We make drive components for machine builders and need an AC servo motor for the feed axes of small CNC machines. It will work on an amplifier, cables and machine mount that are already settled.

1. Output: 0.5 kW at 3,000 rpm from 176 V three-phase at 2.8 A. At standstill, 2 N m continuously from 3.2 A; for acceleration, 6 N m from 10 A. Lightly loaded rapid moves reach 4,000 rpm.
2. Smooth slow feed: unpowered cogging of 0.05 N m peak to peak at most.
3. Mount: a 95 H7 bore, 6 mm deep, and four M8 threads on a 115 mm circle at 45 degrees. Screws go in from the motor's side. Inside the bore, room 50 mm across and 13 mm deep is free round the shaft.
4. Shaft end: 14 h6, ending 36 mm from the mounting face, with a keyway for a 5 x 5 key, open at the tip, and an M4 thread in the end. The coupling grips 20 mm.
5. Shaft load: 250 N across the tip and 80 N along the shaft. Bearings last 20,000 hours at 3,000 rpm.
6. Room: 185 mm behind the mounting face; 60 mm from the shaft axis to the sides and below; 100 mm above, with plugs off.
7. Mass: 4.5 kg at most.
8. Cables come from above: a size 18-10 MIL-DTL-5015 power plug (U, V, W and earth on A, B, C, D) and a size 20-29 feedback plug.
9. Feedback: 32,768 counts a turn, 5 V, serial, with a warning before the winding overheats. It must be replaceable without opening the motor's bearings.
10. Surroundings: 0 to 40 °C, coolant splash and chips, IP65 with plugs on, no fan.
11. Volume: 20,000 a year.

We have presses, foundry and moulding lines, machining, grinding, winding, painting and electronics assembly, and suppliers for extrusions, forgings, sintered parts, rubber, springs and sheet metal.

**Design reasoning**

**What the axis asks of the motor**

1. **Torque.** 500 W at 314 rad/s is 1.6 N m. Standstill at 2 N m sets the heat, and the 6 N m peak sets the magnets and iron.

2. **Shaft load.** The bearing centres lie 7 and 107.5 mm behind the flange face. With 250 N at the tip, 43 mm ahead of the front one, the front bearing carries 250 × 143.5 / 100.5 = 357 N and the rear one 107 N.

**A body that lets four M8 screws past**

3. **Octagonal stack, no casing.** The mounting holes lie 57.5 mm from the axis, and a 13 mm screw head reaches in to 51 mm. The body may be no wider there, whatever room the sides offer. I use an octagon 100 mm across, with a flat toward each hole.
   - A round 100 mm body has no corners for tie bolts, which would then cut into the iron behind the slots.
   - Even at 102 mm across, an aluminium tube with a 3 mm wall would take 2 of the 5.1 mm of iron behind the slots.
   - So the painted stack is the middle of the housing, clamped between two brackets by four M5 bolts.

4. **Holding the three together.** Each bracket has four lips, bored to 107 mm, round the stack's 106.96 mm corner arcs. The lips are bored in one chucking with the bearing seat or rear opening, which protects the 0.5 mm air gap. At 2.4 kN a bolt, friction holds 4 × 2,400 × 0.15 × 0.05 = 72 N m against 6. Two spring pins clock the parts and earth the stack.

**Enough flux from ferrite**

5. **Spoke rotor.** Eight poles each collect flux from two magnet faces 17.5 mm high: 35 mm of magnet for 25 mm of rotor surface, a gain of 1.4 before leakage.
   - Ferrite on the surface would need up to 1.4 times the stack, 63 mm. That adds up to 1 kg and could take a 3.8 kg motor past the mass limit.
   - Neodymium would shorten the motor, but the room is there and ferrite is cheaper stock.
   - Lips on the yokes hold the magnets in. Stainless end plates and eight pins tie the yokes together without shorting the flux.

6. **Twelve slots, one coil a tooth.** An end turn spans about 15 mm. A distributed winding would span a 31 mm pole pitch, with more copper outside the iron.

7. **Cogging.** Twelve slots and eight poles cog every 15 degrees. The rotor is two packs staggered by 7.5 degrees. The yokes sit 3.75 degrees off the key, so one sheet serves both packs, the rear one turned over.

8. **Winding.** Each coil has 66 turns of 0.67 mm wire, four in series a phase. That is 264 × 0.13 m = 34 m, or 1.7 ohm cold. At 3.2 A the wire carries 9.1 A/mm², and hot copper loses 3 × 3.2² × 2.35 = 72 W. I estimate 0.65 N m per ampere hot: 2.1 N m at 3.2 A and 1.8 N m at 2.8 A.

**A shaft that grows without losing its place**

9. **Bearings.** A 6203 at the front is fixed: a screwed retainer clamps its outer ring, and a shoulder and circlip hold the inner. A 6202 at the rear floats against two nested wave washers. Their 120 N exceeds the 80 N thrust, so a push from the machine doesn't unload the balls. An O-ring stops the floating ring from creeping.

10. **Bearing life.** A pull adds to the preload: 200 N axial with 357 N radial gives an equivalent load of about 560 N. With a 9.56 kN rating, (9,560 / 560)³ is about 5,000 million turns, or 27,000 hours at 3,000 rpm.

11. **Shaft.** C45, hardened under the seal and ground. At the keyway's inner end an 11 mm core is left. Bending of 250 N × 21 mm gives 40 MPa and 6 N m gives 23 MPa in shear, 57 MPa combined. Tripled for the keyway's notch, that is 171 MPa, below the 250 or so that C45 bears in fatigue. Between the bearings a 22 mm shaft bends about 0.003 mm, little beside the air gap.

12. **Rotor in last.** The rear opening is 66 mm for a 64 mm rotor. The stator can be wound, bolted up and wired before a magnetised rotor comes near it. A separate holder then fills the opening and carries the rear bearing.

**Fine counting behind a hot motor**

13. **Encoder with its own bearings.** A disc on the motor shaft would save parts. But 74 mm of aluminium between the front bearing and encoder outgrows the steel shaft by 74 × 10e-6 × 80 = 0.06 mm, nearly a third of the 0.2 mm optical gap. A separate unit keeps its gap, is set in clean air and comes off with four screws. A sprung cross slider drives it without backlash.

14. **Resolution.** 2,048 lines interpolated sixteen times give 32,768 counts. The disc is centred within 0.003 mm at a 16.5 mm radius: 0.6 minutes of arc, about one count.

15. **Heat.** The encoder sits metal on metal on the holder, so its electronics are 125 °C grades. A thermistor on a coil end raises an alarm at 140 °C, below the wire's 155 °C class.

**Leads, coolant and plugs**

16. **Leads.** Three phase leads run round a moulded guard that keeps them off the rotor, then up to the power receptacle. Slack lets the receptacle stand clear for soldering. The earth pin makes first and breaks last. Six feedback cores end in a plug, with a loop that lets the cover be laid aside.

17. **Seals.** A 15 × 38 × 7 lip seal, gaskets under the receptacles, an O-ring under the cover, aluminium rings under the tie bolts, sealant at both joint faces, and varnish and paint on the stack.

**Making 20,000 a year**

- Brackets, bearing holder and encoder housing: die-cast A380, machined at fits, faces and holes.
- Stator and rotor sheets: 1.8 million of each a year, from progressive dies, bonded into packs.
- End plates and bearing retainer: compound dies.
- Slot wedges and rating label: die-cut polyester. Circuit boards: FR4, etched and reflowed.
- Winding insulators and lead guard: moulded PPS-GF40, for heat.
- Encoder cover and dust ring: moulded PBT-GF30. Cross slider: moulded PPSU.
- Shaft, rotor ring and encoder shaft: turned; the first two are also ground.
- Bought: bearings, seals, magnets, disc and reticle, receptacles, springs, fasteners.

**Assembly**

1. Press the front bearing into its bracket and fit the retainer.
2. Stack, bond and pin the stator. Insert the insulators, wind, wedge, add thermistor and guard, connect and varnish.
3. Screw the earth lead into the rear bracket. Bolt stator and brackets together. Solder and fit the power receptacle.
4. Build, magnetise and balance the rotor, and press on its rear bearing. Guide it in from the rear, then fit circlip and seal from the front.
5. Fit wave washers and holder, then slider and encoder.
6. Plug in the leads. Lock the rotor with direct current and store the remaining angle. Close the cover, test, paint and label.

For encoder service, remove the cover, two plugs and four screws. The angle must be stored again.

**Check against the brief**

1. Output: 4,000 rpm is missed with a cold motor at 176 V, until the buyer confirms that the amplifier can weaken the field; the rest is to be tested. At 3,000 rpm and 2.8 A I estimate 167 V cold, close to 176. The 6 N m peak is estimated at 6.1, with the current leading and 19% ripple. Ferrite demagnetises most easily when cold: whether the magnets withstand 10 A at 0 °C isn't shown, and must be worked out before release; if they don't, they must be thicker or of a more coercive grade. At 4,000 rpm the cold back-EMF is 0.77 / √3 × 419 = 186 V, so rapid moves rely on the amplifier weakening the field. Question to the buyer, to be answered before release: can your amplifier do that, and lead the current at the 10 A peak? If not, cold rapid moves would end below 176 / 186 × 4,000, about 3,780 rpm, and a winding with few enough turns for 4,000 rpm would miss the 2 N m at standstill. The rotor must then change before release to magnets that lose less flux when hot, such as neodymium, with fewer turns on the stator, and the peak torque must be worked out again. The model still has the ferrite magnets and the 66-turn coils.
2. Cogging: to be tested; estimate 0.03 N m.
3. Mount: met; the 95 h7 pilot is 5 mm high for the 6 mm bore, four 9 mm holes take the M8 screws, and the seal boss is 43 mm across and 11 mm high.
4. Shaft end: met; 23 mm of 14 h6 for the 20 mm grip, ending 36 mm from the face, with an open 5 mm keyway and an M4 thread.
5. Loads and bearing life: met by calculation, 27,000 hours. Grease and seal life are to be tested.
6. Room: met; 165 mm behind the face, 52.5 mm to the sides and below, 89.8 mm above.
7. Mass: planned at 3.5 kg; the parts add up to about 3.8 kg. Met either way.
8. Plugs: sizes, direction and power pins met; 18-10 and 20-29 receptacles face up, with U, V, W and earth on A, B, C, D. The feedback contacts stay open: the six in the model are my assumption, and the buyer has yet to name his amplifier's contact layout and serial protocol. Cores and main board must follow them.
9. Feedback: replacement met; interpolated count, accuracy and alarm to be tested.
10. IP65 and winding temperature at 40 °C: to be tested.
11. Volume: the processes suit it; not costed. Rotor sheets come from their own strip, so the stator's 65 mm slugs are scrap.

design.py (build123d, millimetres) builds the pieces and their assembly, and ends with product, the parts list, where each made piece names the folder of its shop programs. Its other words: bodies: what moves as one, the first standing still; joins: how the copies of a body hold; joints: a tree, each at 0 in the pose drawn; cables: drawn only; order: each copy with the way it comes from, and how far; show: about six seconds of the product at work; stands: false if it is held, hung or bolted down; mounted: what a wall, door or bench holds; part_of: the larger machine; in_place: wound, tied or threaded where it sits; carries: the load of its use; yearly: how many are made in a year; spec: the ratings, loads, sizes and flows of such a product; drives: what moves each axis; tools: tool points with their payload. Part 1 of 3:

FILE: design.py
"""AC servo motor, 0.5 kW, 176 V, 2.8 A, 3000 rpm, with a 105 mm flange and a serial optical encoder.

Motor frame: z runs along the shaft from the flange face to the rear, y is up.
"""
import math
from functools import cache

from build123d import *


# ---- Flange: four M8 on a 115 circle round a 95 h7 pilot
FLANGE, FLANGE_T, FLANGE_CORNER_D, FLANGE_BLEND, FLANGE_EDGE = 105, 8, 134, 6, 1
MOUNT_PCD, MOUNT_HOLE, MOUNT_CSK = 115, 9, 10.8
PILOT_D, PILOT_H, PILOT_FIT = 95, 5, 0.02
BOSS_D, BOSS_H = 43, 11
SEAL_BORE, SEAL_D, SEAL_W, SEAL_DEPTH = 15, 38, 7, 7.5
SEAL_RIBS, SEAL_RIB_ANGLE = 6, 25

# ---- Octagonal body, with tie bolts and two spring pins in alternate corners; lips on the brackets' ears centre the stack
BODY, BODY_CORNER, WALL, BLOCK_WALL = 100, 8, 2.5, 2.75
CORNER_R, CORNER_BOSS, TIE_ANGLE, PIN_ANGLE = 49.5, 8.5, 22.5, 67.5
EAR_D, EAR_BLEND, FLUTE_D = 11, 3, 19  # a flute behind each mounting hole clears an M8 washer, ISO 7089
REGISTER_D, REGISTER_FIT, REGISTER_H, REGISTER_W, REGISTER_RELIEF = 107, 0.04, 3, 6, 0.7
FRONT_L, REAR_L, REAR_WALL, REAR_EDGE = 26, 45, 6, 0.4
TIE_D, TIE_L, TIE_HOLE, TIE_THREAD, CORNER_CORE, CORNER_CORE_L = 5, 100, 5.5, 11, 3.7, 17
PIN_D, PIN_L, PIN_WALL, PIN_SLOT, PIN_TAPER, PIN_DEPTH, PIN_CSK, PIN_CORE = 4, 60, 0.8, 0.48, 0.75, 8.5, 4.8, 3.2
STOCK, LEAD_IN = 0.5, 0.5
DRAFT_OUT, DRAFT_PIN, DRAFT_IN, DRAFT_CORE = 0.8, 1.1, 1.5, 3
TAP_DRILL = {2: 1.6, 2.5: 2.05, 3: 2.5, 4: 3.3, 5: 4.2}
PITCH = {2: 0.4, 2.5: 0.45, 3: 0.5, 4: 0.7, 5: 0.8}
M3_CLEARANCE = 3.4

# ---- Bearings (bore, outside, width), circlip grooves (diameter, width), wave washers (outside, bore, sheet, fitted height)
FRONT_BEARING, REAR_BEARING, ENCODER_BEARING = (17, 40, 12), (15, 35, 11), (8, 16, 5)
SHAFT_GROOVE, ENCODER_GROOVE = (16.2, 1.1), (7.6, 0.9)
REAR_WAVE, ENCODER_WAVE = (34.6, 29, 0.4, 1.7), (15.6, 12.8, 0.2, 0.9)
JOURNAL_FIT, SEAT_FIT, BOND_GAP, WAVE_SET = 0.005, 0.01, 0.025, 0.3  # journals k5, front seat M6, rear seat H6
REAR_WAVES, CREEP_GROOVE, CREEP_Z = 2, (37.6, 2), -9.5  # an O-ring in this groove keeps the floating ring from creeping
FRONT_BEARING_Z, FRONT_HUB_D, FRONT_WEB_BORE = 1, 48, 33
RETAINER_D, RETAINER_BORE, RETAINER_T, RETAINER_NIP = 57, 35.5, 2, 0.15
RETAINER_SCREW_R, RETAINER_BOSS_D, RETAINER_THREAD = 23.5, 7, 9
FRONT_FLOOR, FRONT_DISH_D, FRONT_DISH_FLOOR, RIBS, RIB_T, RIB_TOP = 4, 84, -1, 4, 3, 11

# ---- Stator: 12 slots with one coil on each tooth
# Every pack is stacked to its height within 0.25, by adding or leaving out a sheet; drawn with the nominal count
SHEET_T, SHEETS = 0.5, 90
STACK = SHEETS * SHEET_T
STATOR_BORE, SLOTS, TOOTH_W = 65, 12, 7.5
SLOT_MOUTH, SLOT_FRONT, SLOT_BACK = 3, 34.2, 44.9  # front and back are radii about the bore
HALF_PITCH = 180 / SLOTS
INSULATOR_T, INSULATOR_PLAY, INSULATOR_BLEND, INSULATOR_DRAFT, INSULATOR_MOUTH = 1, 0.05, 0.5, 0.5, 3.2
LINED = INSULATOR_PLAY + INSULATOR_T
SLOT_R = LINED + INSULATOR_BLEND
RIM_H, RIM_UPRIGHT, RIM_DRAFT, COIL_FLANGE_H, SADDLE_H, SADDLE_R = 9, 2.8, 0.9, 7.5, 2.2, 1.8
SLEEVE_LAP, LAP_END_PLAY, LAP_LIP, LAP_SLIT, LAP_DRAFT = 2, 0.4, 0.32, 0.2, 1.2
WEDGE_T, WEDGE_W, WEDGE_L, WEDGE_CORNER, VARNISH, NEEDLE_LANE = 0.5, 5.4, 51, 1, 0.02, 1.6
TURNS, WIRE_D = 66, 0.67
THERMISTOR, THERMISTOR_TOOTH, THERMISTOR_R, THERMISTOR_HOLE = (3.5, 8, 2), 10, 39.5, 3.4
BUSH_D, BUSH_BORE, BUSH_L, BUSH_FLANGE_D, BUSH_FLANGE_T = 3.5, 2, 10, 5.5, 1

# ---- Guard between the leads and the rotor, with heights from the stack's rear face
GUARD_D, GUARD_WALL, GUARD_END, GUARD_FLARE = 2 * SLOT_FRONT, 1, 30.5, INSULATOR_DRAFT
STRAP_Z, STRAP_W, STRAP_T, STRAP_HEAD, STRAP_HEAD_ANGLE = 21, 3.6, 1.2, (4.6, 6.4, 6.2), 250
POWER_WIRE, LINK_WIRE, SIGNAL_WIRE, LEAD_OFFSET = 1.8, 1.2, 0.9, 4.5

# ---- Spoke rotor: two packs of 8 magnets between 8 yokes, staggered by half a period of the cogging
AIR_GAP, POLES, POLE_R, STAGGER = 0.5, 8, 21, 7.5
ROTOR_D, PACK_SHEETS = STATOR_BORE - 2 * AIR_GAP, SHEETS // 2
MAGNET_T, MAGNET_H, MAGNET_L, MAGNET_R, MAGNET_PLAY = 8, 17.5, 22, 12.9, 0.1
LIP_MOUTH, ROTOR_HUB_R, BRIDGE_W = 5.8, 12.2, 0.8
ROTOR_PIN_R, ROTOR_PIN_L = 24, 50
DOWEL_D, DOWEL_DRILL, DOWEL_PRESS, DOWEL_HOLE = 4, 3.8, 3.98, 4.2  # pressed into the plates, free in the punched sheets
PUTTY_D, PUTTY_H, PUTTY_R = 9, 3, 25
PLATE_T, PLATE_D = 2, 63
ROTOR_SEAT, ROTOR_SLIP, ROTOR_PRESS = 22, 0.1, 0.045
RING_D, RING_W = 31, 6
TAB_W, TAB_R, ROTOR_KEYWAY_R = 4.9, 10, 9.75

# ---- Shaft: 14 h6 end with a keyway for a DIN 6885 key 5 x 5
SHAFT_END_D, SHAFT_OUT, SHAFT_END_L, SHAFT_FIT = 14, 36, 23, 0.005
KEY_W, KEY_DEPTH, KEY_L, KEY_ANGLE = 5, 3, 21, -80
TIP_THREAD, TIP_DEPTH, TIP_CSK = 4, 10, 5
SHOULDER_D, COLLAR_D, COLLAR_W, STUB_D = 22, 28, 3, 19.2
RELIEF_W, RELIEF_DEPTH = 1.6, 0.25

# ---- Terminal block and receptacles: MIL-DTL-5015 shells (flange, hole spacing, thread, rear barrel, front length)
BLOCK, BLOCK_TOP, BLOCK_CORNER, BLOCK_FILLET, PLINTH, PLINTH_TOP = 35.5, 66, 3.5, 3, 43, 51
POWER_SHELL = (35, 27, 28.6, 25.4, 20)
FEEDBACK_SHELL = (38, 29.4, 31.75, 28.6, 19)
SHELL_FLANGE_T, SHELL_PITCH = 3, 25.4 / 18
SHELL_REAR, SHELL_WALL, CUP_L, GASKET_T, GASKET_SET = 9, 2, 5, 1, 0.8
EARTH_R, EARTH_ANGLE, EARTH_BOSS_D, EARTH_BOSS_H = 37, 160, 9, 3
EARTH_LEAD, EARTH_TAB_W, EARTH_TAB_T = 1.5, 2.5, 0.5

# ---- Bearing holder, which fills an opening wider than the rotor
OPENING, HOLDER_D, HOLDER_T, HOLDER_SPIGOT, HOLDER_RING_BORE = 66, 79, 4, 5, 54
HOLDER_HUB_D, HOLDER_HUB_L, HOLDER_SEAT_Z, HOLDER_SCREW_R, SPIGOT_FIT = 42, 15, -3, 36.5, 0.02

# ---- Encoder, from the holder's rear face
ENCODER_PILOT, ENCODER_SPIGOT, ENCODER_D, ENCODER_PLATE_Z, ENCODER_FLOOR, ENCODER_RIM = 24, 3, 57.5, 10, 13, 14
FOOT_R, FOOT_D, FOOT_ANGLE = 30.5, 8, 45
ENCODER_BEARING_Z, ENCODER_LIP_D, ENCODER_HUB_TOP = 3, 13, 15.4
ENCODER_SEAT_END = ENCODER_BEARING_Z + 2 * ENCODER_BEARING[2] + ENCODER_WAVE[3]
ENCODER_COLLAR_D, DISC_HUB_D, DISC_HUB_T, DISC_Z = 10, 15, 2, 18
DISC_D, DISC_BORE, DISC_T, DISC_FLOAT, TRACK_R = 39, 8, 1, 0.2, 16.5
RETICLE, RETICLE_GAP, POST_D, POST_PITCH, POST_HOLE = (12, 4.5, 0.7), 0.2, 2.5, 9, 2.6
TONGUE_W, TONGUE_H = 4.5, 3.5
SLIDER_D, SLIDER_L, SLIDER_DRAFT, SLIDER_FLOAT = 14, 7, 1.5, 0.5
SLIDER_SLOT, SLIDER_ROOT, SLIDER_GRIP, SLIDER_LEAD, SLIDER_ANGLE = 4.7, 1.2, 0.08, 0.6, 45
DUST_D, DUST_WALL, DUST_H, DUST_SCREW_R, DUST_BOSS_D, DUST_ANGLE = 54, 1.5, 12.5, 23.5, 5.4, 90
EMITTER_ANGLE, EMITTER_Z, EMITTER_PITCH, LEAD_HOLE = -90, 25, 2.54, 0.7
CAN_D, CAN_L, CAN_FLANGE_D, CAN_FLANGE_T, LENS_D, LENS_H = 4.7, 3.6, 5.4, 0.4, 4, 1.6  # a TO-46 can
DETECTOR_Z, DETECTOR_T, DETECTOR_R, DETECTOR_ARC = 14.8, 1, (11.5, 25), (-137, -43)
DETECTOR_SCREW_R, DETECTOR_SCREW_ANGLE = 22.5, 40
HEADER_R, HEADER_ANGLE, HEADER_PITCH, HEADER_HOLE, HEADER_PIN = 22, -70, 1.27, 0.65, 0.4
HEADER_W, HEADER_BODY_H, HEADER_SOCKET_H, HEADER_MATED = 3.4, 1.5, 4.3, 3.4
BOARD_T, BOARD_HOLE, DETECTOR_HOLE, SOCKET_PITCH = 1.6, 2.7, 2.2, 2
# Sockets on the main board: (ways, middle, the angle that the mouth faces)
LEAD_SOCKET, THERMISTOR_SOCKET = (6, (-19.5, 1), 180), (2, (20.5, 3), 0)

# ---- Encoder cover
COVER_L, COVER_BORE, COVER_WALL, COVER_RIM_D, COVER_RIM_T, COVER_EDGE, COVER_DRAFT = 49, 79.5, 2.4, 87.4, 4.2, 3, 1
LUG_R, LUG_D = 45.8, 7.2
ORING_CORD, ORING_GROOVE_D, ORING_DEPTH = 1.5, 83.2, 1.2
INSERT_L, INSERT_HOLE = 6, 4
LABEL_L, LABEL_W, LABEL_T, LABEL_CORNER = 36, 26, 0.2, 2

# ---- Neck on the cover: the feedback receptacle stands as high as the power receptacle, behind it and a little to one side
NECK, NECK_X, NECK_TOP, NECK_Z = 38, -2, 67, 26
NECK_H, NECK_CORNER, NECK_BOSS_D, NECK_DRAFT, NECK_CORE_D = 36, 4.2, 8, 0.7, 3.8

# ---- Stations along the shaft
AXIS_HEIGHT = FLANGE / 2
REAR_Z = FRONT_L + STACK
END_Z = REAR_Z + REAR_L
ENCODER_Z = END_Z + HOLDER_T
BLOCK_Z = REAR_L / 2
REAR_BEARING_Z = END_Z + HOLDER_SEAT_Z - REAR_BEARING[2]
SLIDER_Z = END_Z + HOLDER_SEAT_Z + LEAD_IN + SLIDER_FLOAT
SHAFT_TAIL = SLIDER_Z - SLIDER_FLOAT + TONGUE_H
ENCODER_NOSE = SLIDER_Z + SLIDER_L + SLIDER_FLOAT - TONGUE_H - ENCODER_Z
SEAT_START = FRONT_L - PLATE_T
RING_Z = REAR_Z + PLATE_T
SEAT_END = RING_Z + RING_W + 1
BOARD_Z = ENCODER_FLOOR + DUST_H
BASE = (Align.CENTER, Align.CENTER, Align.MIN)
HANG = (Align.CENTER, Align.CENTER, Align.MAX)


def tan(angle):
    return math.tan(math.radians(angle))


def polar(radius, angle):
    return radius * math.cos(math.radians(angle)), radius * math.sin(math.radians(angle))


def circle_of(radius, count, start=0):
    return [polar(radius, start + 360 * k / count) for k in range(count)]


def square_of(side):
    return circle_of(side / math.sqrt(2), 4, 45)


def turned(points, angle):
    (c, s) = polar(1, angle)
    return [(x * c - y * s, x * s + y * c, *rest) for x, y, *rest in points]


def at_height(points, z):
    return [(x, y, z) for x, y in points]


def facing_front(z):
    return Plane((0, 0, z), x_dir=(1, 0, 0), z_dir=(0, 0, -1))


def facing_up(y, z):
    return Plane((0, y, z), x_dir=(1, 0, 0), z_dir=(0, 1, 0))


def facing_down(y, z):
    return Plane((0, y, z), x_dir=(1, 0, 0), z_dir=(0, -1, 0))


def outline(corners):
    """A face through (x, y) or (x, y, corner radius)."""
    face = Face(Wire.make_polygon([c[:2] for c in corners]))
    for x, y, radius in (c for c in corners if len(c) > 2):
        face = face.fillet_2d(radius, [face.vertices().sort_by_distance((x, y, 0))[0]])
    return face if face.normal_at().Z > 0 else -face


def section(profile):
    """A half section through (diameter, z) or (diameter, z, corner radius), to revolve about z."""
    return Plane.XZ * outline([(d / 2, *rest) for d, *rest in profile])


def drill_depth(size, thread):
    return thread + 3 * PITCH[size]


def blind_hole(d, depth, core=None, core_depth=None):
    """A drilled hole along -z; with a core, d is the thread or reamed size and the drill runs on beyond it."""
    core, core_depth = core or d, core_depth or depth
    steps = [(d, -depth), (core, -depth)] if core != d else []
    return Solid.revolve(section([(0, 0), (d, 0), *steps, (core, -core_depth), (0, -core_depth - core / 2 / tan(59))]), 360, Axis.Z)


def tapped_hole(size, thread):
    return blind_hole(size, thread, TAP_DRILL[size], drill_depth(size, thread))


def cored(d, z0, z1, draft=DRAFT_CORE):
    """A core pin that is d across at z0 and tapers toward z1."""
    return Solid.revolve(section([(0, z0), (d, z0), (d - 2 * abs(z1 - z0) * tan(draft), z1), (0, z1)]), 360, Axis.Z)


def pin_lead_in():
    return cored(PIN_CSK, 0, -1, 30)


def octagon(flats, radius):
    return [(*p, radius) for p in circle_of(flats / 2 / math.cos(math.pi / 8), 8, TIE_ANGLE)]


@cache
def bracket_outline(grow=0, fluted=False):
    """The outside of both brackets at their joint faces: the stack's octagon with an ear round each tie bolt."""
    with BuildSketch() as wall:
        RegularPolygon(BODY / 2 + grow, 8, major_radius=False, rotation=TIE_ANGLE)
        with Locations(TIE_POINTS):
            Circle(EAR_D / 2 + grow)
        if fluted:
            with Locations(MOUNT_POINTS):
                Circle(FLUTE_D / 2 - grow, mode=Mode.SUBTRACT)
        corners = [wall.vertices().sort_by_distance((*p, 0))[0] for p in PIN_HOLES]
        fillet([v for v in wall.vertices() if v not in corners], EAR_BLEND)
        fillet([wall.vertices().sort_by_distance(v)[0] for v in corners], BODY_CORNER + grow)
    return wall.face()


@cache
def bracket_room(fluted=False):
    """The inside of both brackets at their joint faces: an even wall with a boss in each corner."""
    with BuildSketch() as room:
        RegularPolygon(BODY / 2 - WALL, 8, major_radius=False, rotation=TIE_ANGLE)
        with Locations(TIE_POINTS + PIN_HOLES):
            Circle(CORNER_BOSS / 2, mode=Mode.SUBTRACT)
        if fluted:
            with Locations(MOUNT_POINTS):
                Circle(FLUTE_D / 2 + WALL, mode=Mode.SUBTRACT)
        fillet(room.vertices(), 3)
    return room.face()


@cache
def register_lips():
    """The lips on a bracket's ears as cast, from a joint face on z = 0."""
    with BuildPart() as lips:
        with BuildSketch(Plane.XY.offset(STOCK)):
            with PolarLocations(REGISTER_D / 2, 4, TIE_ANGLE):
                Rectangle(REGISTER_W, REGISTER_W)
            add(bracket_outline(), mode=Mode.INTERSECT)
            Circle(REGISTER_D / 2 - STOCK, mode=Mode.SUBTRACT)
        extrude(amount=REGISTER_H - STOCK, dir=(0, 0, 1), taper=DRAFT_CORE)
    return lips.part


REGISTER = [(REGISTER_D + 2 * LEAD_IN, REGISTER_H), (REGISTER_D, REGISTER_H - LEAD_IN), (REGISTER_D, 0)]
REGISTER_GROOVE_D = REGISTER_D + 2 * RELIEF_DEPTH


def register_cut():
    """What is turned off a joint face on z = 0 and out of its lips, with a relief for the edge of the first sheet."""
    relief = [(REGISTER_D, REGISTER_RELIEF), (REGISTER_GROOVE_D, REGISTER_RELIEF), (REGISTER_GROOVE_D, 0)]
    return Solid.revolve(section([(0, REGISTER_H), *REGISTER[:-1], *relief, (0, 0)]), 360, Axis.Z)


@cache
def pocket(side, screws, boss):
    """The wiring pocket under a receptacle, with a screw boss in each corner."""
    with BuildSketch() as room:
        Rectangle(side, side)
        with Locations(square_of(screws)):
            Circle(boss / 2, mode=Mode.SUBTRACT)
        fillet(room.vertices(), 1.5)
    return room.face()


TIE_POINTS = circle_of(CORNER_R, 4, TIE_ANGLE)
PIN_HOLES = circle_of(CORNER_R, 4, PIN_ANGLE)
PIN_POINTS = PIN_HOLES[::2]
RETAINER_POINTS = circle_of(RETAINER_SCREW_R, RIBS, 45)
MOUNT_POINTS = circle_of(MOUNT_PCD / 2, 4, 45)
HOLDER_POINTS = circle_of(HOLDER_SCREW_R, 4)
COVER_POINTS = circle_of(LUG_R, 4, 45)
FOOT_POINTS = circle_of(FOOT_R, 4, FOOT_ANGLE)
DUST_POINTS = circle_of(DUST_SCREW_R, 3, DUST_ANGLE)
DETECTOR_POINTS = [polar(DETECTOR_SCREW_R, EMITTER_ANGLE + side * DETECTOR_SCREW_ANGLE) for side in (-1, 1)]
POST_POINTS = turned([(TRACK_R, side * POST_PITCH / 2) for side in (-1, 1)], EMITTER_ANGLE)
ROTOR_PIN_POINTS = circle_of(ROTOR_PIN_R, POLES, 180 / POLES)
EARTH_POINT = polar(EARTH_R, EARTH_ANGLE)
EMITTER_POINT = polar(TRACK_R, EMITTER_ANGLE)
HEADER_PINS = [(row * HEADER_PITCH / 2, k * HEADER_PITCH) for k in range(-2, 3) for row in (-1, 1)]
HEADER_POINTS = turned([(HEADER_R + x, y) for x, y in HEADER_PINS], HEADER_ANGLE)
TOOTH_ANGLES = [TIE_ANGLE + 2 * HALF_PITCH * k for k in range(SLOTS)]
SLOT_ANGLES = [a + HALF_PITCH for a in TOOTH_ANGLES]
THERMISTOR_ANGLE = SLOT_ANGLES[THERMISTOR_TOOTH]
THERMISTOR_WAY_R = (HOLDER_RING_BORE + OPENING) / 4
THERMISTOR_POINT = polar(THERMISTOR_WAY_R, THERMISTOR_ANGLE)
# Insert 18-10, lettered clockwise from the key as seen on the pins
POWER_CONTACTS = dict(zip("ADCB", square_of(7)))
FEEDBACK_CONTACTS = circle_of(9, 11, 90) + circle_of(4.6, 5, 90) + [(0, 0)]


# ================================================================ Brackets
FRONT_SEAT_END = FRONT_BEARING_Z + FRONT_BEARING[2]
FRONT_HUB_END, FRONT_HUB_FACE_D = FRONT_SEAT_END - RETAINER_NIP, 2 * RETAINER_SCREW_R + RETAINER_BOSS_D + 3
SEAL_FLOOR = SEAL_DEPTH - BOSS_H
FRONT_FACE = [(BOSS_D - 2 * LEAD_IN, -BOSS_H), (BOSS_D, LEAD_IN - BOSS_H), (BOSS_D, -PILOT_H), (PILOT_D - PILOT_FIT - 2 * FLANGE_EDGE, -PILOT_H),
              (PILOT_D - PILOT_FIT, FLANGE_EDGE - PILOT_H), (PILOT_D - PILOT_FIT, 0), (FLANGE_CORNER_D + 2, 0)]
SEAL_SEAT = [(SEAL_D + 0.6, -BOSS_H), (SEAL_D, 0.8 - BOSS_H), (SEAL_D, SEAL_FLOOR), (FRONT_WEB_BORE, SEAL_FLOOR)]
FRONT_SEAT = [(FRONT_BEARING[1] + 2 * LEAD_IN, FRONT_HUB_END), (FRONT_BEARING[1] - SEAT_FIT, FRONT_HUB_END - LEAD_IN),
              (FRONT_BEARING[1] - SEAT_FIT, FRONT_BEARING_Z), (FRONT_WEB_BORE, FRONT_BEARING_Z), (FRONT_WEB_BORE, SEAL_FLOOR)]


@cache
def front_casting():
    with BuildPart() as casting:
        # Flange, parted just behind its chamfered front edge
        with BuildSketch(Plane.XY.offset(FLANGE_EDGE)) as flange:
            Rectangle(FLANGE, FLANGE)
            Circle(FLANGE_CORNER_D / 2, mode=Mode.INTERSECT)
            fillet(flange.vertices(), FLANGE_BLEND)
        extrude(amount=FLANGE_T - FLANGE_EDGE, taper=2)
        extrude(facing_front(FLANGE_EDGE) * flange.sketch_local.face(), amount=FLANGE_EDGE + STOCK, taper=45)
        # Octagonal wall, as wide as the stack where it meets it
        wall_h = FRONT_L + STOCK - FLANGE_T
        extrude(Pos(0, 0, FLANGE_T) * bracket_outline(wall_h * tan(DRAFT_OUT), fluted=True), amount=wall_h, taper=DRAFT_OUT)
        fillet(casting.faces().filter_by(Plane.XY).filter_by_position(Axis.Z, FLANGE_T, FLANGE_T)[0].inner_wires()[0].edges(), 0.6)
        add(Pos(0, 0, FRONT_L) * register_lips())
        # Pilot and seal boss
        revolve(section([(0, 0), (PILOT_D + 3 * STOCK, 0), (PILOT_D + 2 * STOCK, -PILOT_H - STOCK), (BOSS_D + 3 * STOCK, -PILOT_H - STOCK, 0.8),
                         (BOSS_D + 2 * STOCK, -BOSS_H - STOCK), (0, -BOSS_H - STOCK)]), Axis.Z)
        # Room for the coil ends, dished behind the pilot
        with BuildPart(mode=Mode.SUBTRACT) as room:
            extrude(facing_front(FRONT_L + STOCK) * bracket_room(fluted=True), amount=FRONT_L + STOCK - FRONT_FLOOR, taper=DRAFT_IN)
            fillet(room.faces().sort_by(Axis.Z)[0].edges(), 1)
            revolve(section([(0, FRONT_FLOOR), (FRONT_DISH_D, FRONT_FLOOR), (FRONT_DISH_D - 4, FRONT_DISH_FLOOR, 2), (0, FRONT_DISH_FLOOR)]), Axis.Z)
        # Bearing hub, with a screw boss and a rib toward each mounting hole
        with BuildPart() as hub:
            with BuildSketch(Plane.XY.offset(FRONT_DISH_FLOOR)) as bosses:
                Circle(FRONT_HUB_D / 2 + STOCK)
                with PolarLocations(RETAINER_SCREW_R, RIBS, 45):
                    Circle(RETAINER_BOSS_D / 2 + STOCK)
                fillet(bosses.vertices(), 2)
            extrude(amount=FRONT_HUB_END + STOCK - FRONT_DISH_FLOOR, taper=2)
            with BuildSketch(Plane.XY.offset(FRONT_DISH_FLOOR)):
                with PolarLocations((FRONT_HUB_D + BODY) / 4 - 1, RIBS, 45):
                    Rectangle((BODY - FRONT_HUB_D) / 2, RIB_T)
            extrude(amount=RIB_TOP - FRONT_DISH_FLOOR, taper=2.5)
            fillet(hub.edges(Select.NEW).filter_by_position(Axis.Z, 0, RIB_TOP), 1)
            with Locations((0, 0, FRONT_DISH_FLOOR)):
                Cylinder(BODY / 2 + 1, 2, align=HANG)
            fillet(hub.faces().filter_by(Plane.XY).sort_by(Axis.Z)[1].inner_wires()[0].edges(), 0.8)
            Cylinder((MOUNT_PCD - FLUTE_D - WALL) / 2, 2 * FRONT_L, mode=Mode.INTERSECT)
        # Cored bores, and pins that take the lumps out of the corner bosses
        seal, web, seat = SEAL_D - 2 * STOCK, FRONT_WEB_BORE - 2 * STOCK, FRONT_BEARING[1] - 2 * STOCK
        revolve(section([(0, -BOSS_H - STOCK), (seal + 0.4, -BOSS_H - STOCK), (seal - 0.5, SEAL_FLOOR - STOCK, 0.8), (web - 0.5, SEAL_FLOOR - STOCK),
                         (web + 0.3, FRONT_BEARING_Z + STOCK), (seat - 0.7, FRONT_BEARING_Z + STOCK, 0.8), (seat + 0.5, FRONT_HUB_END + STOCK), (0, FRONT_HUB_END + STOCK)]),
                Axis.Z, mode=Mode.SUBTRACT)
        with Locations(MOUNT_POINTS):
            add(cored(MOUNT_HOLE - STOCK, FLANGE_T, -STOCK), mode=Mode.SUBTRACT)
        for points, core in ((TIE_POINTS + PIN_HOLES[1::2], CORNER_CORE), (PIN_POINTS, PIN_CORE)):
            with Locations(points):
                add(cored(core, FRONT_L + STOCK, FRONT_L - CORNER_CORE_L, DRAFT_PIN), mode=Mode.SUBTRACT)
    return casting.part


def make_front_bracket():
    with BuildPart() as bracket:
        add(front_casting())
        # Front: boss, pilot, flange face and seal seat
        revolve(section([*SEAL_SEAT[::-1], *FRONT_FACE, (FRONT_FACE[-1][0], -BOSS_H - 2), (0, -BOSS_H - 2), (0, SEAL_FLOOR)]), Axis.Z, mode=Mode.SUBTRACT)
        # Rear: joint face, register and bearing seat
        add(Pos(0, 0, FRONT_L) * register_cut(), mode=Mode.SUBTRACT)
        revolve(section([(0, FRONT_HUB_END + 1), (FRONT_HUB_FACE_D, FRONT_HUB_END + 1), (FRONT_HUB_FACE_D, FRONT_HUB_END), *FRONT_SEAT, (0, SEAL_FLOOR)]),
                Axis.Z, mode=Mode.SUBTRACT)
        with Locations(at_height(RETAINER_POINTS, FRONT_HUB_END)):
            add(tapped_hole(3, RETAINER_THREAD), mode=Mode.SUBTRACT)
        with Locations(facing_front(0)):
            with Locations(MOUNT_POINTS):
                CounterSinkHole(MOUNT_HOLE / 2, MOUNT_CSK / 2, FLANGE_T + 1, 90)
        with Locations(at_height(TIE_POINTS, FRONT_L)):
            add(tapped_hole(TIE_D, TIE_THREAD), mode=Mode.SUBTRACT)
        with Locations(at_height(PIN_POINTS, FRONT_L)):
            Hole(PIN_D / 2, PIN_DEPTH)
            add(pin_lead_in(), mode=Mode.SUBTRACT)
    return bracket.part


def make_bearing_retainer():
    """Clamps the front bearing's outer ring, which stands a little proud of its hub, against the shoulder"""
    with BuildPart() as retainer:
        with BuildSketch():
            Circle(RETAINER_D / 2)
            Circle(RETAINER_BORE / 2, mode=Mode.SUBTRACT)
            with Locations(RETAINER_POINTS):
                Circle(M3_CLEARANCE / 2, mode=Mode.SUBTRACT)
        extrude(amount=RETAINER_T)
    return retainer.part


REAR_FLOOR = REAR_L - REAR_WALL
EARTH_Z = REAR_FLOOR - EARTH_BOSS_H
OPENING_BORE = [(OPENING + 2 * LEAD_IN, REAR_L), (OPENING, REAR_L - LEAD_IN), (OPENING, EARTH_Z - 1)]
COVER_THREAD, RECEPTACLE_THREAD, EARTH_THREAD = 7, 8, 4


def block_pocket():
    top = BLOCK_TOP + STOCK
    return extrude(facing_down(top, BLOCK_Z) * pocket(BLOCK - 2 * BLOCK_WALL, POWER_SHELL[1], 7), amount=top - BODY / 2 + 8, taper=2, mode=Mode.PRIVATE)


def bolt_core():
    """Two pins that meet halfway along a tie bolt's hole."""
    return cored(TIE_HOLE - STOCK, -STOCK, BLOCK_Z, DRAFT_IN), cored(TIE_HOLE - STOCK, REAR_L + STOCK, BLOCK_Z, DRAFT_IN)


def rear_room():
    with BuildPart(mode=Mode.PRIVATE) as room:
        extrude(Pos(0, 0, -STOCK) * bracket_room(), amount=REAR_FLOOR + STOCK, taper=DRAFT_IN)
        fillet(room.faces().sort_by(Axis.Z)[-1].edges(), 1)
        with Locations(COVER_POINTS):
            add(cored(LUG_D + 0.6, REAR_FLOOR, REAR_FLOOR - 4.5), mode=Mode.SUBTRACT)
        with Locations(EARTH_POINT):
            add(cored(EARTH_BOSS_D + 0.6, REAR_FLOOR, EARTH_Z, 4.5), mode=Mode.SUBTRACT)
        add(cored(OPENING - STOCK, REAR_FLOOR - EARTH_BOSS_H - 1, REAR_L + STOCK, 2.5))
    return room.part


@cache
def rear_casting():
    with BuildPart() as casting:
        extrude(Pos(0, 0, -STOCK) * bracket_outline(), amount=REAR_L + 2 * STOCK, taper=DRAFT_OUT)
        # The rear edge is cast with a chamfer that outlasts the facing cut
        chamfer(casting.faces().sort_by(Axis.Z)[-1].edges(), STOCK + REAR_EDGE)
        add(register_lips().mirror(Plane.XY))
        # Terminal block, blended into a low plinth
        with BuildPart() as block:
            with BuildSketch(facing_up(PLINTH_TOP - 4, BLOCK_Z)):
                RectangleRounded(PLINTH + 0.4, PLINTH + 0.4, BLOCK_CORNER + BLOCK_FILLET + 1)
            extrude(amount=4, taper=3)
            grow = (BLOCK_TOP - PLINTH_TOP) * tan(1.3)
            with BuildSketch(facing_up(PLINTH_TOP, BLOCK_Z)):
                RectangleRounded(BLOCK + 2 * grow, BLOCK + 2 * grow, BLOCK_CORNER + grow)
            extrude(amount=BLOCK_TOP + STOCK - PLINTH_TOP, taper=1.3)
            fillet(block.faces().filter_by(Plane.XZ).sort_by(Axis.Y)[1].inner_wires()[0].edges(), BLOCK_FILLET)
        add([rear_room(), block_pocket()], mode=Mode.SUBTRACT)
        with Locations(TIE_POINTS):
            add(bolt_core(), mode=Mode.SUBTRACT)
    return casting.part


def make_rear_bracket():
    with BuildPart() as bracket:
        add(rear_casting())
        add(facing_front(0) * register_cut(), mode=Mode.SUBTRACT)
        split(bisect_by=Plane.XY.offset(REAR_L), keep=Keep.BOTTOM)
        split(bisect_by=facing_up(BLOCK_TOP, 0), keep=Keep.BOTTOM)
        revolve(section([(0, REAR_L), *OPENING_BORE, (0, OPENING_BORE[-1][1])]), Axis.Z, mode=Mode.SUBTRACT)
        # Rear face: tie bolts, holder screws, cover screws and the earth screw
        with Locations(at_height(TIE_POINTS, REAR_L)):
            Hole(TIE_HOLE / 2, REAR_L)
        with Locations(at_height(HOLDER_POINTS, REAR_L)):
            Hole(3 / 2, REAR_WALL + 1)
        with Locations(at_height(COVER_POINTS, REAR_L)):
            add(tapped_hole(3, COVER_THREAD), mode=Mode.SUBTRACT)
        with Locations((*EARTH_POINT, REAR_L)):
            Hole(EARTH_THREAD / 2, REAR_L - EARTH_Z + 1)
        with Locations(facing_front(0)):
            with Locations([(x, -y) for x, y in PIN_POINTS]):
                add([blind_hole(PIN_D, PIN_DEPTH), pin_lead_in()], mode=Mode.SUBTRACT)
        # Seat of the size 18 receptacle
        with Locations(facing_up(BLOCK_TOP, BLOCK_Z)):
            with Locations(square_of(POWER_SHELL[1])):
                add(tapped_hole(3, RECEPTACLE_THREAD), mode=Mode.SUBTRACT)
    return bracket.part


WAVE_SEAT = HOLDER_SEAT_Z + REAR_WAVE[3] + (REAR_WAVES - 1) * REAR_WAVE[2]
HOLDER_OUTSIDE = [(OPENING - SPIGOT_FIT - 2 * LEAD_IN, -HOLDER_SPIGOT), (OPENING - SPIGOT_FIT, LEAD_IN - HOLDER_SPIGOT), (OPENING - SPIGOT_FIT, 0), (HOLDER_D, 0)]
HOLDER_RIM = [(HOLDER_D - 2 * LEAD_IN, HOLDER_T), (HOLDER_D, HOLDER_T - LEAD_IN), (HOLDER_D, 0)]
HOLDER_BORE = [(REAR_BEARING[1] + SEAT_FIT + 2 * LEAD_IN, -HOLDER_HUB_L), (REAR_BEARING[1] + SEAT_FIT, LEAD_IN - HOLDER_HUB_L), (REAR_BEARING[1] + SEAT_FIT, WAVE_SEAT),
               (ENCODER_PILOT, WAVE_SEAT), (ENCODER_PILOT, HOLDER_T - LEAD_IN), (ENCODER_PILOT + 2 * LEAD_IN, HOLDER_T)]


@cache
def holder_casting():
    top, seat, pilot = HOLDER_T + STOCK, REAR_BEARING[1] - 2 * STOCK, ENCODER_PILOT - 2 * STOCK
    with BuildPart() as casting:
        revolve(section([(pilot - 0.5, top), (HOLDER_D + 3 * STOCK, top), (HOLDER_D + 2 * STOCK, -STOCK), (OPENING + 3 * STOCK, -STOCK, 0.8),
                         (OPENING + 2 * STOCK, -HOLDER_SPIGOT - STOCK), (HOLDER_RING_BORE + 1, -HOLDER_SPIGOT - STOCK), (HOLDER_RING_BORE, 0, 1.5),
                         (HOLDER_HUB_D + 1.4, 0, 1.5), (HOLDER_HUB_D, -HOLDER_HUB_L - STOCK), (seat + 0.4, -HOLDER_HUB_L - STOCK),
                         (seat - 0.8, WAVE_SEAT - STOCK, 0.8), (pilot + 0.3, WAVE_SEAT - STOCK)]), Axis.Z)
    return casting.part


def make_bearing_holder():
    with BuildPart() as holder:
        add(holder_casting())
        # Spigot, flange, bearing seat and the encoder's pilot bore
        revolve(section([*HOLDER_BORE, *HOLDER_RIM, *HOLDER_OUTSIDE[-2::-1], (HOLDER_RING_BORE - 4, -HOLDER_SPIGOT), (HOLDER_RING_BORE - 4, -HOLDER_HUB_L)]),
                Axis.Z, mode=Mode.INTERSECT)
        with Locations((0, 0, CREEP_Z)):
            Cylinder(CREEP_GROOVE[0] / 2, CREEP_GROOVE[1], mode=Mode.SUBTRACT)
        with Locations(at_height(HOLDER_POINTS, HOLDER_T)):
            Hole(M3_CLEARANCE / 2, HOLDER_T)
        with Locations((*THERMISTOR_POINT, HOLDER_T)):
            Hole(THERMISTOR_HOLE / 2, HOLDER_T + HOLDER_SPIGOT)
        with Locations(at_height(FOOT_POINTS, HOLDER_T)):
            Hole(3 / 2, HOLDER_T + HOLDER_SPIGOT)
    return holder.part


# ================================================================ Stator
def slot_side(x, inset=0):
    """Half the slot's width at x, with the slot along +x."""
    return x * tan(HALF_PITCH) - (TOOTH_W / 2 + inset) / math.cos(math.radians(HALF_PITCH))


def mirrored(half):
    return half + [(x, -y, *rest) for x, y, *rest in half[::-1]]


@cache
def slot_section(inset=0):
    """A slot along +x without its mouth, or what lies inset from its walls."""
    with BuildSketch() as slot:
        Circle(SLOT_BACK - inset)
        Circle(SLOT_FRONT + inset, mode=Mode.SUBTRACT)
        add(outline(mirrored([(x, slot_side(x, inset)) for x in (STATOR_BORE / 2, BODY / 2)])), mode=Mode.INTERSECT)
        fillet(slot.vertices(), SLOT_R - inset)
    return slot.face()


SHEET_D = REGISTER_D - REGISTER_FIT


def make_stator_sheet():
    """The corners are arcs about the bore, and fit the brackets' registers. With four pin holes, sheets are stacked a quarter turn apart to even out the strip."""
    with BuildPart() as sheet:
        with BuildSketch():
            RegularPolygon(BODY / 2, 8, major_radius=False, rotation=TIE_ANGLE)
            Circle(SHEET_D / 2, mode=Mode.INTERSECT)
            Circle(STATOR_BORE / 2, mode=Mode.SUBTRACT)
            with PolarLocations(0, SLOTS, SLOT_ANGLES[0]):
                add(slot_section(), mode=Mode.SUBTRACT)
            with PolarLocations(SLOT_FRONT, SLOTS, SLOT_ANGLES[0]):
                Rectangle(SLOT_BACK - SLOT_FRONT, SLOT_MOUTH, mode=Mode.SUBTRACT)
            with Locations(TIE_POINTS):
                Circle(TIE_HOLE / 2, mode=Mode.SUBTRACT)
            with Locations(PIN_HOLES):
                Circle(PIN_D / 2, mode=Mode.SUBTRACT)
        extrude(amount=SHEET_T)
    return sheet.part


def make_slot_wedge():
    with BuildPart() as wedge:
        with BuildSketch():
            RectangleRounded(WEDGE_L, WEDGE_W, WEDGE_CORNER)
        extrude(amount=WEDGE_T)
    return wedge.part


SADDLE_HALF, SADDLE_START, SADDLE_END = TOOTH_W / 2 + LINED, SLOT_FRONT + LINED, SLOT_BACK - LINED
SLEEVE_L, SLEEVE_SHOULDER = (STACK + SLEEVE_LAP) / 2, (STACK - SLEEVE_LAP) / 2 - LAP_END_PLAY


def slot_lining(outer, inner, top, tip, draft):
    """A wall round a slot, between two depths in the stack. At the top its faces lie outer and inner from the iron; it thins toward its tip."""
    lean = (tip - top) * tan(draft)
    with BuildPart(mode=Mode.PRIVATE) as lining:
        loft([Pos(0, 0, -top) * slot_section(outer), Pos(0, 0, -tip) * slot_section(outer + lean)], ruled=True)
        loft([Pos(0, 0, -top) * slot_section(inner), Pos(0, 0, -tip) * slot_section(inner - lean)], ruled=True, mode=Mode.SUBTRACT)
    return lining.part


def slot_sleeve():
    """Lines half of a slot's length. It ends in an outer lip on one flank and an inner lip on the other, so that it laps its like, turned over."""
    lean = SLEEVE_SHOULDER * tan(INSULATOR_DRAFT)
    lips = ((INSULATOR_PLAY + lean, -1), (LINED - lean - LAP_LIP, 1))
    with BuildPart(mode=Mode.PRIVATE) as sleeve:
        add(slot_lining(INSULATOR_PLAY, LINED, 0, SLEEVE_SHOULDER, INSULATOR_DRAFT))
        for outer, side in lips:
            lip = slot_lining(outer, outer + LAP_LIP, SLEEVE_SHOULDER, SLEEVE_L, LAP_DRAFT)
            add(lip.split(Plane((0, side * LAP_SLIT / 2, 0), z_dir=(0, side, 0))))
    return sleeve.part


def insulator_wall(radius, height):
    """The section of a round wall that starts at radius; it is upright as far as the saddles reach, and drafted from there."""
    lean = (height - RIM_UPRIGHT) * tan(RIM_DRAFT)
    inside, outside = [[(2 * r, 0), (2 * r, RIM_UPRIGHT), (2 * (r + way * lean), height)] for r, way in ((radius, 1), (radius + INSULATOR_T, -1))]
    return section(inside + outside[::-1])


def saddle_hollow():
    """The room under a saddle, as wide as the tooth."""
    with BuildPart(mode=Mode.PRIVATE) as hollow:
        with BuildSketch():
            with Locations(((SADDLE_START + SADDLE_END) / 2, 0)):
                RectangleRounded(SADDLE_END - SADDLE_START, TOOTH_W + 2 * INSULATOR_PLAY, INSULATOR_T)
        extrude(amount=SADDLE_H - INSULATOR_T)
        fillet(hollow.faces().sort_by(Axis.Z)[-1].edges(), SADDLE_R - INSULATOR_T)
    return hollow.part


def make_end_insulator():
    """One half of the winding's former, with z = 0 on the end of the stack: a saddle over each tooth, between a flange and the rim, and a sleeve in each slot."""
    sleeve, hollow = slot_sleeve(), saddle_hollow()
    with BuildPart() as insulator:
        revolve([insulator_wall(SADDLE_START - INSULATOR_T, COIL_FLANGE_H), insulator_wall(SADDLE_END, RIM_H)], Axis.Z)
        # Saddles, blended into both walls with half their thickness
        arch = outline([(SADDLE_HALF, 0), (SADDLE_HALF, SADDLE_H, SADDLE_R), (-SADDLE_HALF, SADDLE_H, SADDLE_R), (-SADDLE_HALF, 0)])
        saddle = extrude(Plane.YZ.offset(SADDLE_START - INSULATOR_T / 2) * arch, amount=SADDLE_END - SADDLE_START + INSULATOR_T, mode=Mode.PRIVATE)
        with PolarLocations(0, SLOTS):
            add(saddle)
        fillet([edge for edge in insulator.edges(Select.NEW) if edge.center().Z > INSULATOR_PLAY], INSULATOR_BLEND)
        with PolarLocations(0, SLOTS):
            add(hollow, mode=Mode.SUBTRACT)
        with PolarLocations(0, SLOTS, HALF_PITCH):
            add(sleeve)
        # The winding needle's way through flange and sleeve
        half, lean = INSULATOR_MOUTH / 2, tan(INSULATOR_DRAFT)
        gap = outline([(side * (half + abs(z) * lean), z) for side in (1, -1) for z in (-SLEEVE_L, 0, COIL_FLANGE_H)[::side]])
        mouth = extrude(Plane.YZ.offset(STATOR_BORE / 2) * gap, amount=SADDLE_START + INSULATOR_T - STATOR_BORE / 2, mode=Mode.PRIVATE)
        with PolarLocations(0, SLOTS, HALF_PITCH):
            add(mouth, mode=Mode.SUBTRACT)
    return insulator.part


def coil_width(x):
    """How far a coil reaches from the middle of its tooth at x."""
    return x * tan(HALF_PITCH) - NEEDLE_LANE / 2 / math.cos(math.radians(HALF_PITCH))


COIL_INSIDE, COIL_BEND = SADDLE_HALF + VARNISH, SADDLE_R + VARNISH
COIL_FRONT, COIL_BACK, COIL_STRAIGHT = SADDLE_START + VARNISH, SADDLE_END - VARNISH, STACK / 2 + SADDLE_H - SADDLE_R


def coil_top(x):
    """How far the flat of an end turn stands off the stack at x."""
    return SADDLE_H + VARNISH + coil_width(x) - COIL_INSIDE


def make_coil():
    """Wound round a tooth that lies along +x, with a lane left for the winding needle; the turns are drawn as one body"""
    lane, flank = (math.degrees(math.asin(y / COIL_BACK)) for y in (NEEDLE_LANE / 2, COIL_INSIDE))
    back = [(*polar(COIL_BACK, HALF_PITCH - lane), 1.2), (*polar(COIL_BACK, flank), 0.6)]
    side = Pos(0, 0, COIL_STRAIGHT) * outline([(COIL_FRONT, COIL_INSIDE, 0.6), (COIL_FRONT, coil_width(COIL_FRONT), 1.2), *back])
    bend = Axis((0, COIL_INSIDE - COIL_BEND, COIL_STRAIGHT), (1, 0, 0))
    with BuildPart() as coil:
        extrude(side, amount=-COIL_STRAIGHT)
        revolve(side, bend, 90)
        extrude(side.rotate(bend, 90), amount=COIL_INSIDE - COIL_BEND, dir=(0, -1, 0))
        mirror(about=Plane.XZ)
        mirror(about=Plane.XY)
    return coil.part


def guard_r(z):
    """The outside of the lead guard at z from the stack."""
    return GUARD_D / 2 + z * tan(GUARD_FLARE)


def make_lead_guard():
    """A sleeve that carries the stator's bore on to the rear bearing's hub: links and leads lie outside it, the rotor turns inside."""
    mouth = 2 * guard_r(GUARD_END)
    with BuildPart() as guard:
        revolve(section([(GUARD_D - 2 * GUARD_WALL, 0), (GUARD_D, 0), (mouth, GUARD_END), (mouth - 2 * GUARD_WALL, GUARD_END)]), Axis.Z)
    return guard.part


# ================================================================ Rotor
def bridge_side(x):
    """The edge of the thin bridge that ties a yoke to the hub, with the magnet along +x."""
    return x * tan(180 / POLES) - BRIDGE_W / 2 / math.cos(math.pi / POLES)


POCKET_HALF, POCKET_TOP = MAGNET_T / 2 + MAGNET_PLAY, MAGNET_R + MAGNET_H + VARNISH
ROTOR_OUTLINE = turned(octagon(2 * POLE_R + (ROTOR_D - 2 * POLE_R) * math.cos(math.pi / POLES), POLE_R), STAGGER / 2)
POCKET_ANGLES = [STAGGER / 2 + 360 * k / POLES for k in range(POLES)]
MAGNET_POCKET = mirrored([(ROTOR_D / 2 + 1, LIP_MOUTH / 2), (POCKET_TOP, LIP_MOUTH / 2), (POCKET_TOP, POCKET_HALF), (MAGNET_R + 1.5, POCKET_HALF),
                          (MAGNET_R, bridge_side(MAGNET_R), 0.3), (ROTOR_HUB_R, bridge_side(ROTOR_HUB_R), 0.3)])


def keyed_bore():
    with BuildSketch(mode=Mode.PRIVATE) as bore:
        Circle((ROTOR_SEAT + ROTOR_SLIP) / 2)
        with Locations((TAB_R, 0)):
            Rectangle(TAB_W, TAB_W, align=(Align.MIN, Align.CENTER), mode=Mode.SUBTRACT)
    return bore.face()


def make_rotor_sheet():
    """Eight crowned yokes with lips over the magnets; bridges that saturate tie them to a keyed hub.
    The yokes lie half the stagger off the tab and the pin holes, so a pack that is turned over gives the other half."""
    with BuildPart() as sheet:
        with BuildSketch():
            add(outline(ROTOR_OUTLINE))
            add(keyed_bore(), mode=Mode.SUBTRACT)
            with PolarLocations(0, POLES, POCKET_ANGLES[0]):
                add(outline(MAGNET_POCKET), mode=Mode.SUBTRACT)
            with Locations(ROTOR_PIN_POINTS):
                Circle(DOWEL_HOLE / 2, mode=Mode.SUBTRACT)
        extrude(amount=SHEET_T)
    return sheet.part


def make_end_plate():
    with BuildPart() as plate:
        with BuildSketch():
            Circle(PLATE_D / 2)
            add(keyed_bore(), mode=Mode.SUBTRACT)
            with Locations(ROTOR_PIN_POINTS):
                Circle(DOWEL_PRESS / 2, mode=Mode.SUBTRACT)
        extrude(amount=PLATE_T)
    return plate.part


def make_magnet():
    with BuildPart() as magnet:
        Box(MAGNET_H, MAGNET_T, MAGNET_L, align=(Align.MIN, Align.CENTER, Align.MIN))
        chamfer(magnet.edges().filter_by(Axis.Z), 0.3)
    return magnet.part


RING_OUTSIDE = [(RING_D - 2 * LEAD_IN, RING_W), (RING_D, RING_W - LEAD_IN), (RING_D, 0)]
RING_BORE = [(ROTOR_SEAT + 2 * LEAD_IN, RING_W), (ROTOR_SEAT, RING_W - LEAD_IN), (ROTOR_SEAT, 0)]


def make_rotor_ring():
    with BuildPart() as ring:
        revolve(section(RING_OUTSIDE + RING_BORE[::-1]), Axis.Z)
    return ring.part


def step_up(small, large, z, way=1):
    """A shoulder at z with a lead-in, rising from one diameter to the next."""
    return [(small, z), (large - 2 * LEAD_IN, z), (large, z + way * LEAD_IN)]


END_D, FRONT_JOURNAL = SHAFT_END_D - SHAFT_FIT, FRONT_BEARING[0] + JOURNAL_FIT
PACK_JOURNAL, REAR_JOURNAL = ROTOR_SEAT + ROTOR_PRESS, REAR_BEARING[0] + JOURNAL_FIT
TRACK_START, TRACK_END = SHAFT_END_L - SHAFT_OUT + 1.5, SEAL_FLOOR + 1
SHAFT_FRONT = [(END_D - 2 * LEAD_IN, -SHAFT_OUT), (END_D, LEAD_IN - SHAFT_OUT), (END_D, SHAFT_END_L - SHAFT_OUT), (SEAL_BORE, TRACK_START),
               *step_up(SEAL_BORE, FRONT_JOURNAL, TRACK_END), *step_up(FRONT_JOURNAL, SHOULDER_D, FRONT_SEAT_END),
               *step_up(SHOULDER_D, COLLAR_D, SEAT_START - COLLAR_W), (COLLAR_D, SEAT_START)]

SHAFT_REAR = [(REAR_JOURNAL - 2 * LEAD_IN, SHAFT_TAIL), (REAR_JOURNAL, SHAFT_TAIL - LEAD_IN), (REAR_JOURNAL, REAR_BEARING_Z), (STUB_D, REAR_BEARING_Z),
              *step_up(STUB_D, PACK_JOURNAL, SEAT_END, -1), (PACK_JOURNAL, SEAT_START), (COLLAR_D, SEAT_START)]
# Circlip groove and grinding reliefs: (diameter, from z, width)
FRONT_GROOVES = [(SHAFT_GROOVE[0], FRONT_BEARING_Z - SHAFT_GROOVE[1], SHAFT_GROOVE[1]), (FRONT_BEARING[0] - 2 * RELIEF_DEPTH, FRONT_SEAT_END - RELIEF_W, RELIEF_W)]
REAR_GROOVES = [(REAR_BEARING[0] - 2 * RELIEF_DEPTH, REAR_BEARING_Z, RELIEF_W), (ROTOR_SEAT - 2 * RELIEF_DEPTH, SEAT_START, RELIEF_W)]
CENTRE_D = 2.5


def groove(d, z, width):
    return section([(d, z), (COLLAR_D + 2, z), (COLLAR_D + 2, z + width), (d, z + width)])


def make_shaft():
    """The keyways lie toward +x."""
    with BuildPart() as shaft:
        revolve(section([(0, -SHAFT_OUT), *SHAFT_FRONT, *SHAFT_REAR[-2::-1], (0, SHAFT_TAIL)]), Axis.Z)
        revolve([groove(*g) for g in FRONT_GROOVES + REAR_GROOVES], Axis.Z, mode=Mode.SUBTRACT)
        # Tapped centre in the tip
        with Locations(facing_front(-SHAFT_OUT)):
            add(tapped_hole(TIP_THREAD, TIP_DEPTH), mode=Mode.SUBTRACT)
            Cone(0, TIP_CSK / 2, TIP_CSK / 2 / tan(30), align=HANG, mode=Mode.SUBTRACT)
        # Output keyway, open at the tip
        with BuildSketch(Plane.YZ.offset(SHAFT_END_D / 2 - KEY_DEPTH)):
            with Locations((0, -SHAFT_OUT)):
                SlotOverall(2 * KEY_L, KEY_W, rotation=90)
        extrude(amount=KEY_W, mode=Mode.SUBTRACT)
        # Keyway for the tabs of the rotor pack, which notches the collar
        with BuildSketch(Plane.YZ.offset(ROTOR_KEYWAY_R)):
            with Locations((0, SEAT_END)):
                SlotOverall(2 * (SEAT_END - SEAT_START + KEY_W / 2), KEY_W, rotation=90)
        extrude(amount=KEY_W, mode=Mode.SUBTRACT)
        # Tongue for the encoder's cross slider
        with Locations([(0, side * (TONGUE_W + STUB_D) / 2, SHAFT_TAIL) for side in (-1, 1)]):
            Box(STUB_D, STUB_D, TONGUE_H, align=HANG, mode=Mode.SUBTRACT)
        with Locations((0, 0, SHAFT_TAIL)):
            Cone(0, CENTRE_D / 2, CENTRE_D / 2 / tan(30), align=HANG, mode=Mode.SUBTRACT)
    return shaft.part


# ================================================================ Encoder
ENCODER_OUTSIDE = [(ENCODER_PILOT - SPIGOT_FIT - 2 * LEAD_IN, -ENCODER_SPIGOT), (ENCODER_PILOT - SPIGOT_FIT, LEAD_IN - ENCODER_SPIGOT),
                   (ENCODER_PILOT - SPIGOT_FIT, 0), (2 * FOOT_R + FOOT_D + 2, 0)]
ENCODER_BORE = [(ENCODER_BEARING[1] + 2 * LEAD_IN, -ENCODER_SPIGOT), (ENCODER_BEARING[1] + BOND_GAP, LEAD_IN - ENCODER_SPIGOT),
                (ENCODER_BEARING[1] + BOND_GAP, ENCODER_SEAT_END), (ENCODER_LIP_D, ENCODER_SEAT_END), (ENCODER_LIP_D, ENCODER_HUB_TOP + 1)]
FOOT_HOLE, POST_TOP = 3.6, DISC_Z - RETICLE_GAP - RETICLE[2]


@cache
def encoder_casting():
    seat, lip, nose = ENCODER_BEARING[1] - 2 * STOCK, ENCODER_LIP_D - 2 * STOCK, -ENCODER_SPIGOT - STOCK
    with BuildPart() as casting:
        # Hub, and the plate with a rim that centres the dust ring
        revolve(section([(seat + 0.5, nose), (ENCODER_PILOT + 1.5 * STOCK, nose), (ENCODER_PILOT + 2, ENCODER_PLATE_Z, 1.5), (ENCODER_D - 0.5, ENCODER_PLATE_Z),
                         (ENCODER_D, ENCODER_RIM), (DUST_D + 0.5, ENCODER_RIM), (DUST_D + 0.2, ENCODER_FLOOR), (21, ENCODER_FLOOR), (20.5, ENCODER_HUB_TOP),
                         (lip, ENCODER_HUB_TOP), (lip + 0.3, ENCODER_SEAT_END - STOCK), (seat - 0.8, ENCODER_SEAT_END - STOCK, 0.8)]), Axis.Z)
        with Locations(FOOT_POINTS):
            add(cored(FOOT_D, ENCODER_RIM, -STOCK, DRAFT_IN))
        add(cored(DUST_D + 0.5, ENCODER_RIM, ENCODER_FLOOR, 8) - Solid.make_cylinder(FOOT_R - FOOT_D, ENCODER_RIM), mode=Mode.SUBTRACT)
        # Pads for the detector board, two posts that locate it and carry the reticle, and bosses under the main board's screws
        with Locations(POST_POINTS):
            add(cored(POST_D, ENCODER_FLOOR, POST_TOP + STOCK, DRAFT_IN))
        with Locations(DETECTOR_POINTS):
            add(cored(5.4, ENCODER_FLOOR, DETECTOR_Z, 6))
        with Locations(DUST_POINTS):
            add(cored(6.4, ENCODER_PLATE_Z, ENCODER_PLATE_Z - 3, 4))
    return casting.part


def make_encoder_housing():
    with BuildPart() as housing:
        add(encoder_casting())
        revolve(section([*ENCODER_BORE[::-1], *ENCODER_OUTSIDE, (ENCODER_OUTSIDE[-1][0], -ENCODER_SPIGOT - 1), (0, -ENCODER_SPIGOT - 1), (0, ENCODER_BORE[-1][1])]),
                Axis.Z, mode=Mode.SUBTRACT)
        split(bisect_by=Plane.XY.offset(POST_TOP), keep=Keep.BOTTOM)
        with Locations(at_height(FOOT_POINTS, ENCODER_RIM)):
            Hole(FOOT_HOLE / 2, ENCODER_RIM)
        with Locations(at_height(DUST_POINTS, ENCODER_FLOOR)):
            Hole(2.5 / 2, ENCODER_FLOOR - ENCODER_PLATE_Z + 4)
        with Locations(at_height(DETECTOR_POINTS, DETECTOR_Z)):
            Hole(2 / 2, DETECTOR_Z - ENCODER_PLATE_Z + 1)
    return housing.part


ENCODER_JOURNAL, DISC_PILOT, ENCODER_TAIL = ENCODER_BEARING[0] - BOND_GAP, DISC_BORE - 2 * DISC_FLOAT, DISC_Z + DISC_T + 1
ENCODER_SHAFT_FRONT = [(ENCODER_JOURNAL - 0.6, ENCODER_NOSE), (ENCODER_JOURNAL, ENCODER_NOSE + 0.3), (ENCODER_JOURNAL, ENCODER_SEAT_END),
                       (ENCODER_COLLAR_D, ENCODER_SEAT_END), (ENCODER_COLLAR_D, DISC_Z - DISC_HUB_T), (DISC_HUB_D, DISC_Z - DISC_HUB_T), (DISC_HUB_D, DISC_Z)]
ENCODER_SHAFT_REAR = [(DISC_PILOT - 0.6, ENCODER_TAIL), (DISC_PILOT, ENCODER_TAIL - 0.3), (DISC_PILOT, DISC_Z), (DISC_HUB_D, DISC_Z)]
ENCODER_CLIP = (ENCODER_GROOVE[0], ENCODER_BEARING_Z - ENCODER_GROOVE[1], ENCODER_GROOVE[1])


def make_encoder_shaft():
    with BuildPart() as shaft:
        revolve(section([(0, ENCODER_NOSE), *ENCODER_SHAFT_FRONT, *ENCODER_SHAFT_REAR[-2::-1], (0, ENCODER_TAIL)]), Axis.Z)
        revolve(groove(*ENCODER_CLIP), Axis.Z, mode=Mode.SUBTRACT)
        with Locations([(side * (TONGUE_W + SLIDER_D) / 2, 0, ENCODER_NOSE) for side in (-1, 1)]):
            Box(SLIDER_D, SLIDER_D, TONGUE_H, align=BASE, mode=Mode.SUBTRACT)
    return shaft.part


def slider_slots(length):
    """The slot for the motor shaft's tongue, and that for the encoder's. Their flanks grip, so they have no draft."""
    half = (TONGUE_W - SLIDER_GRIP) / 2
    slot = outline(mirrored([(SLIDER_SLOT, half, SLIDER_ROOT), (SLIDER_LEAD, half), (0, half + SLIDER_LEAD)]))
    planes = (Plane((0, 0, z), x_dir=(0, 0, way), z_dir=(*polar(1, way * SLIDER_ANGLE), 0)) for z, way in ((0, 1), (SLIDER_L, -1)))
    return [extrude(plane * slot, amount=length / 2, both=True, mode=Mode.PRIVATE) for plane in planes]
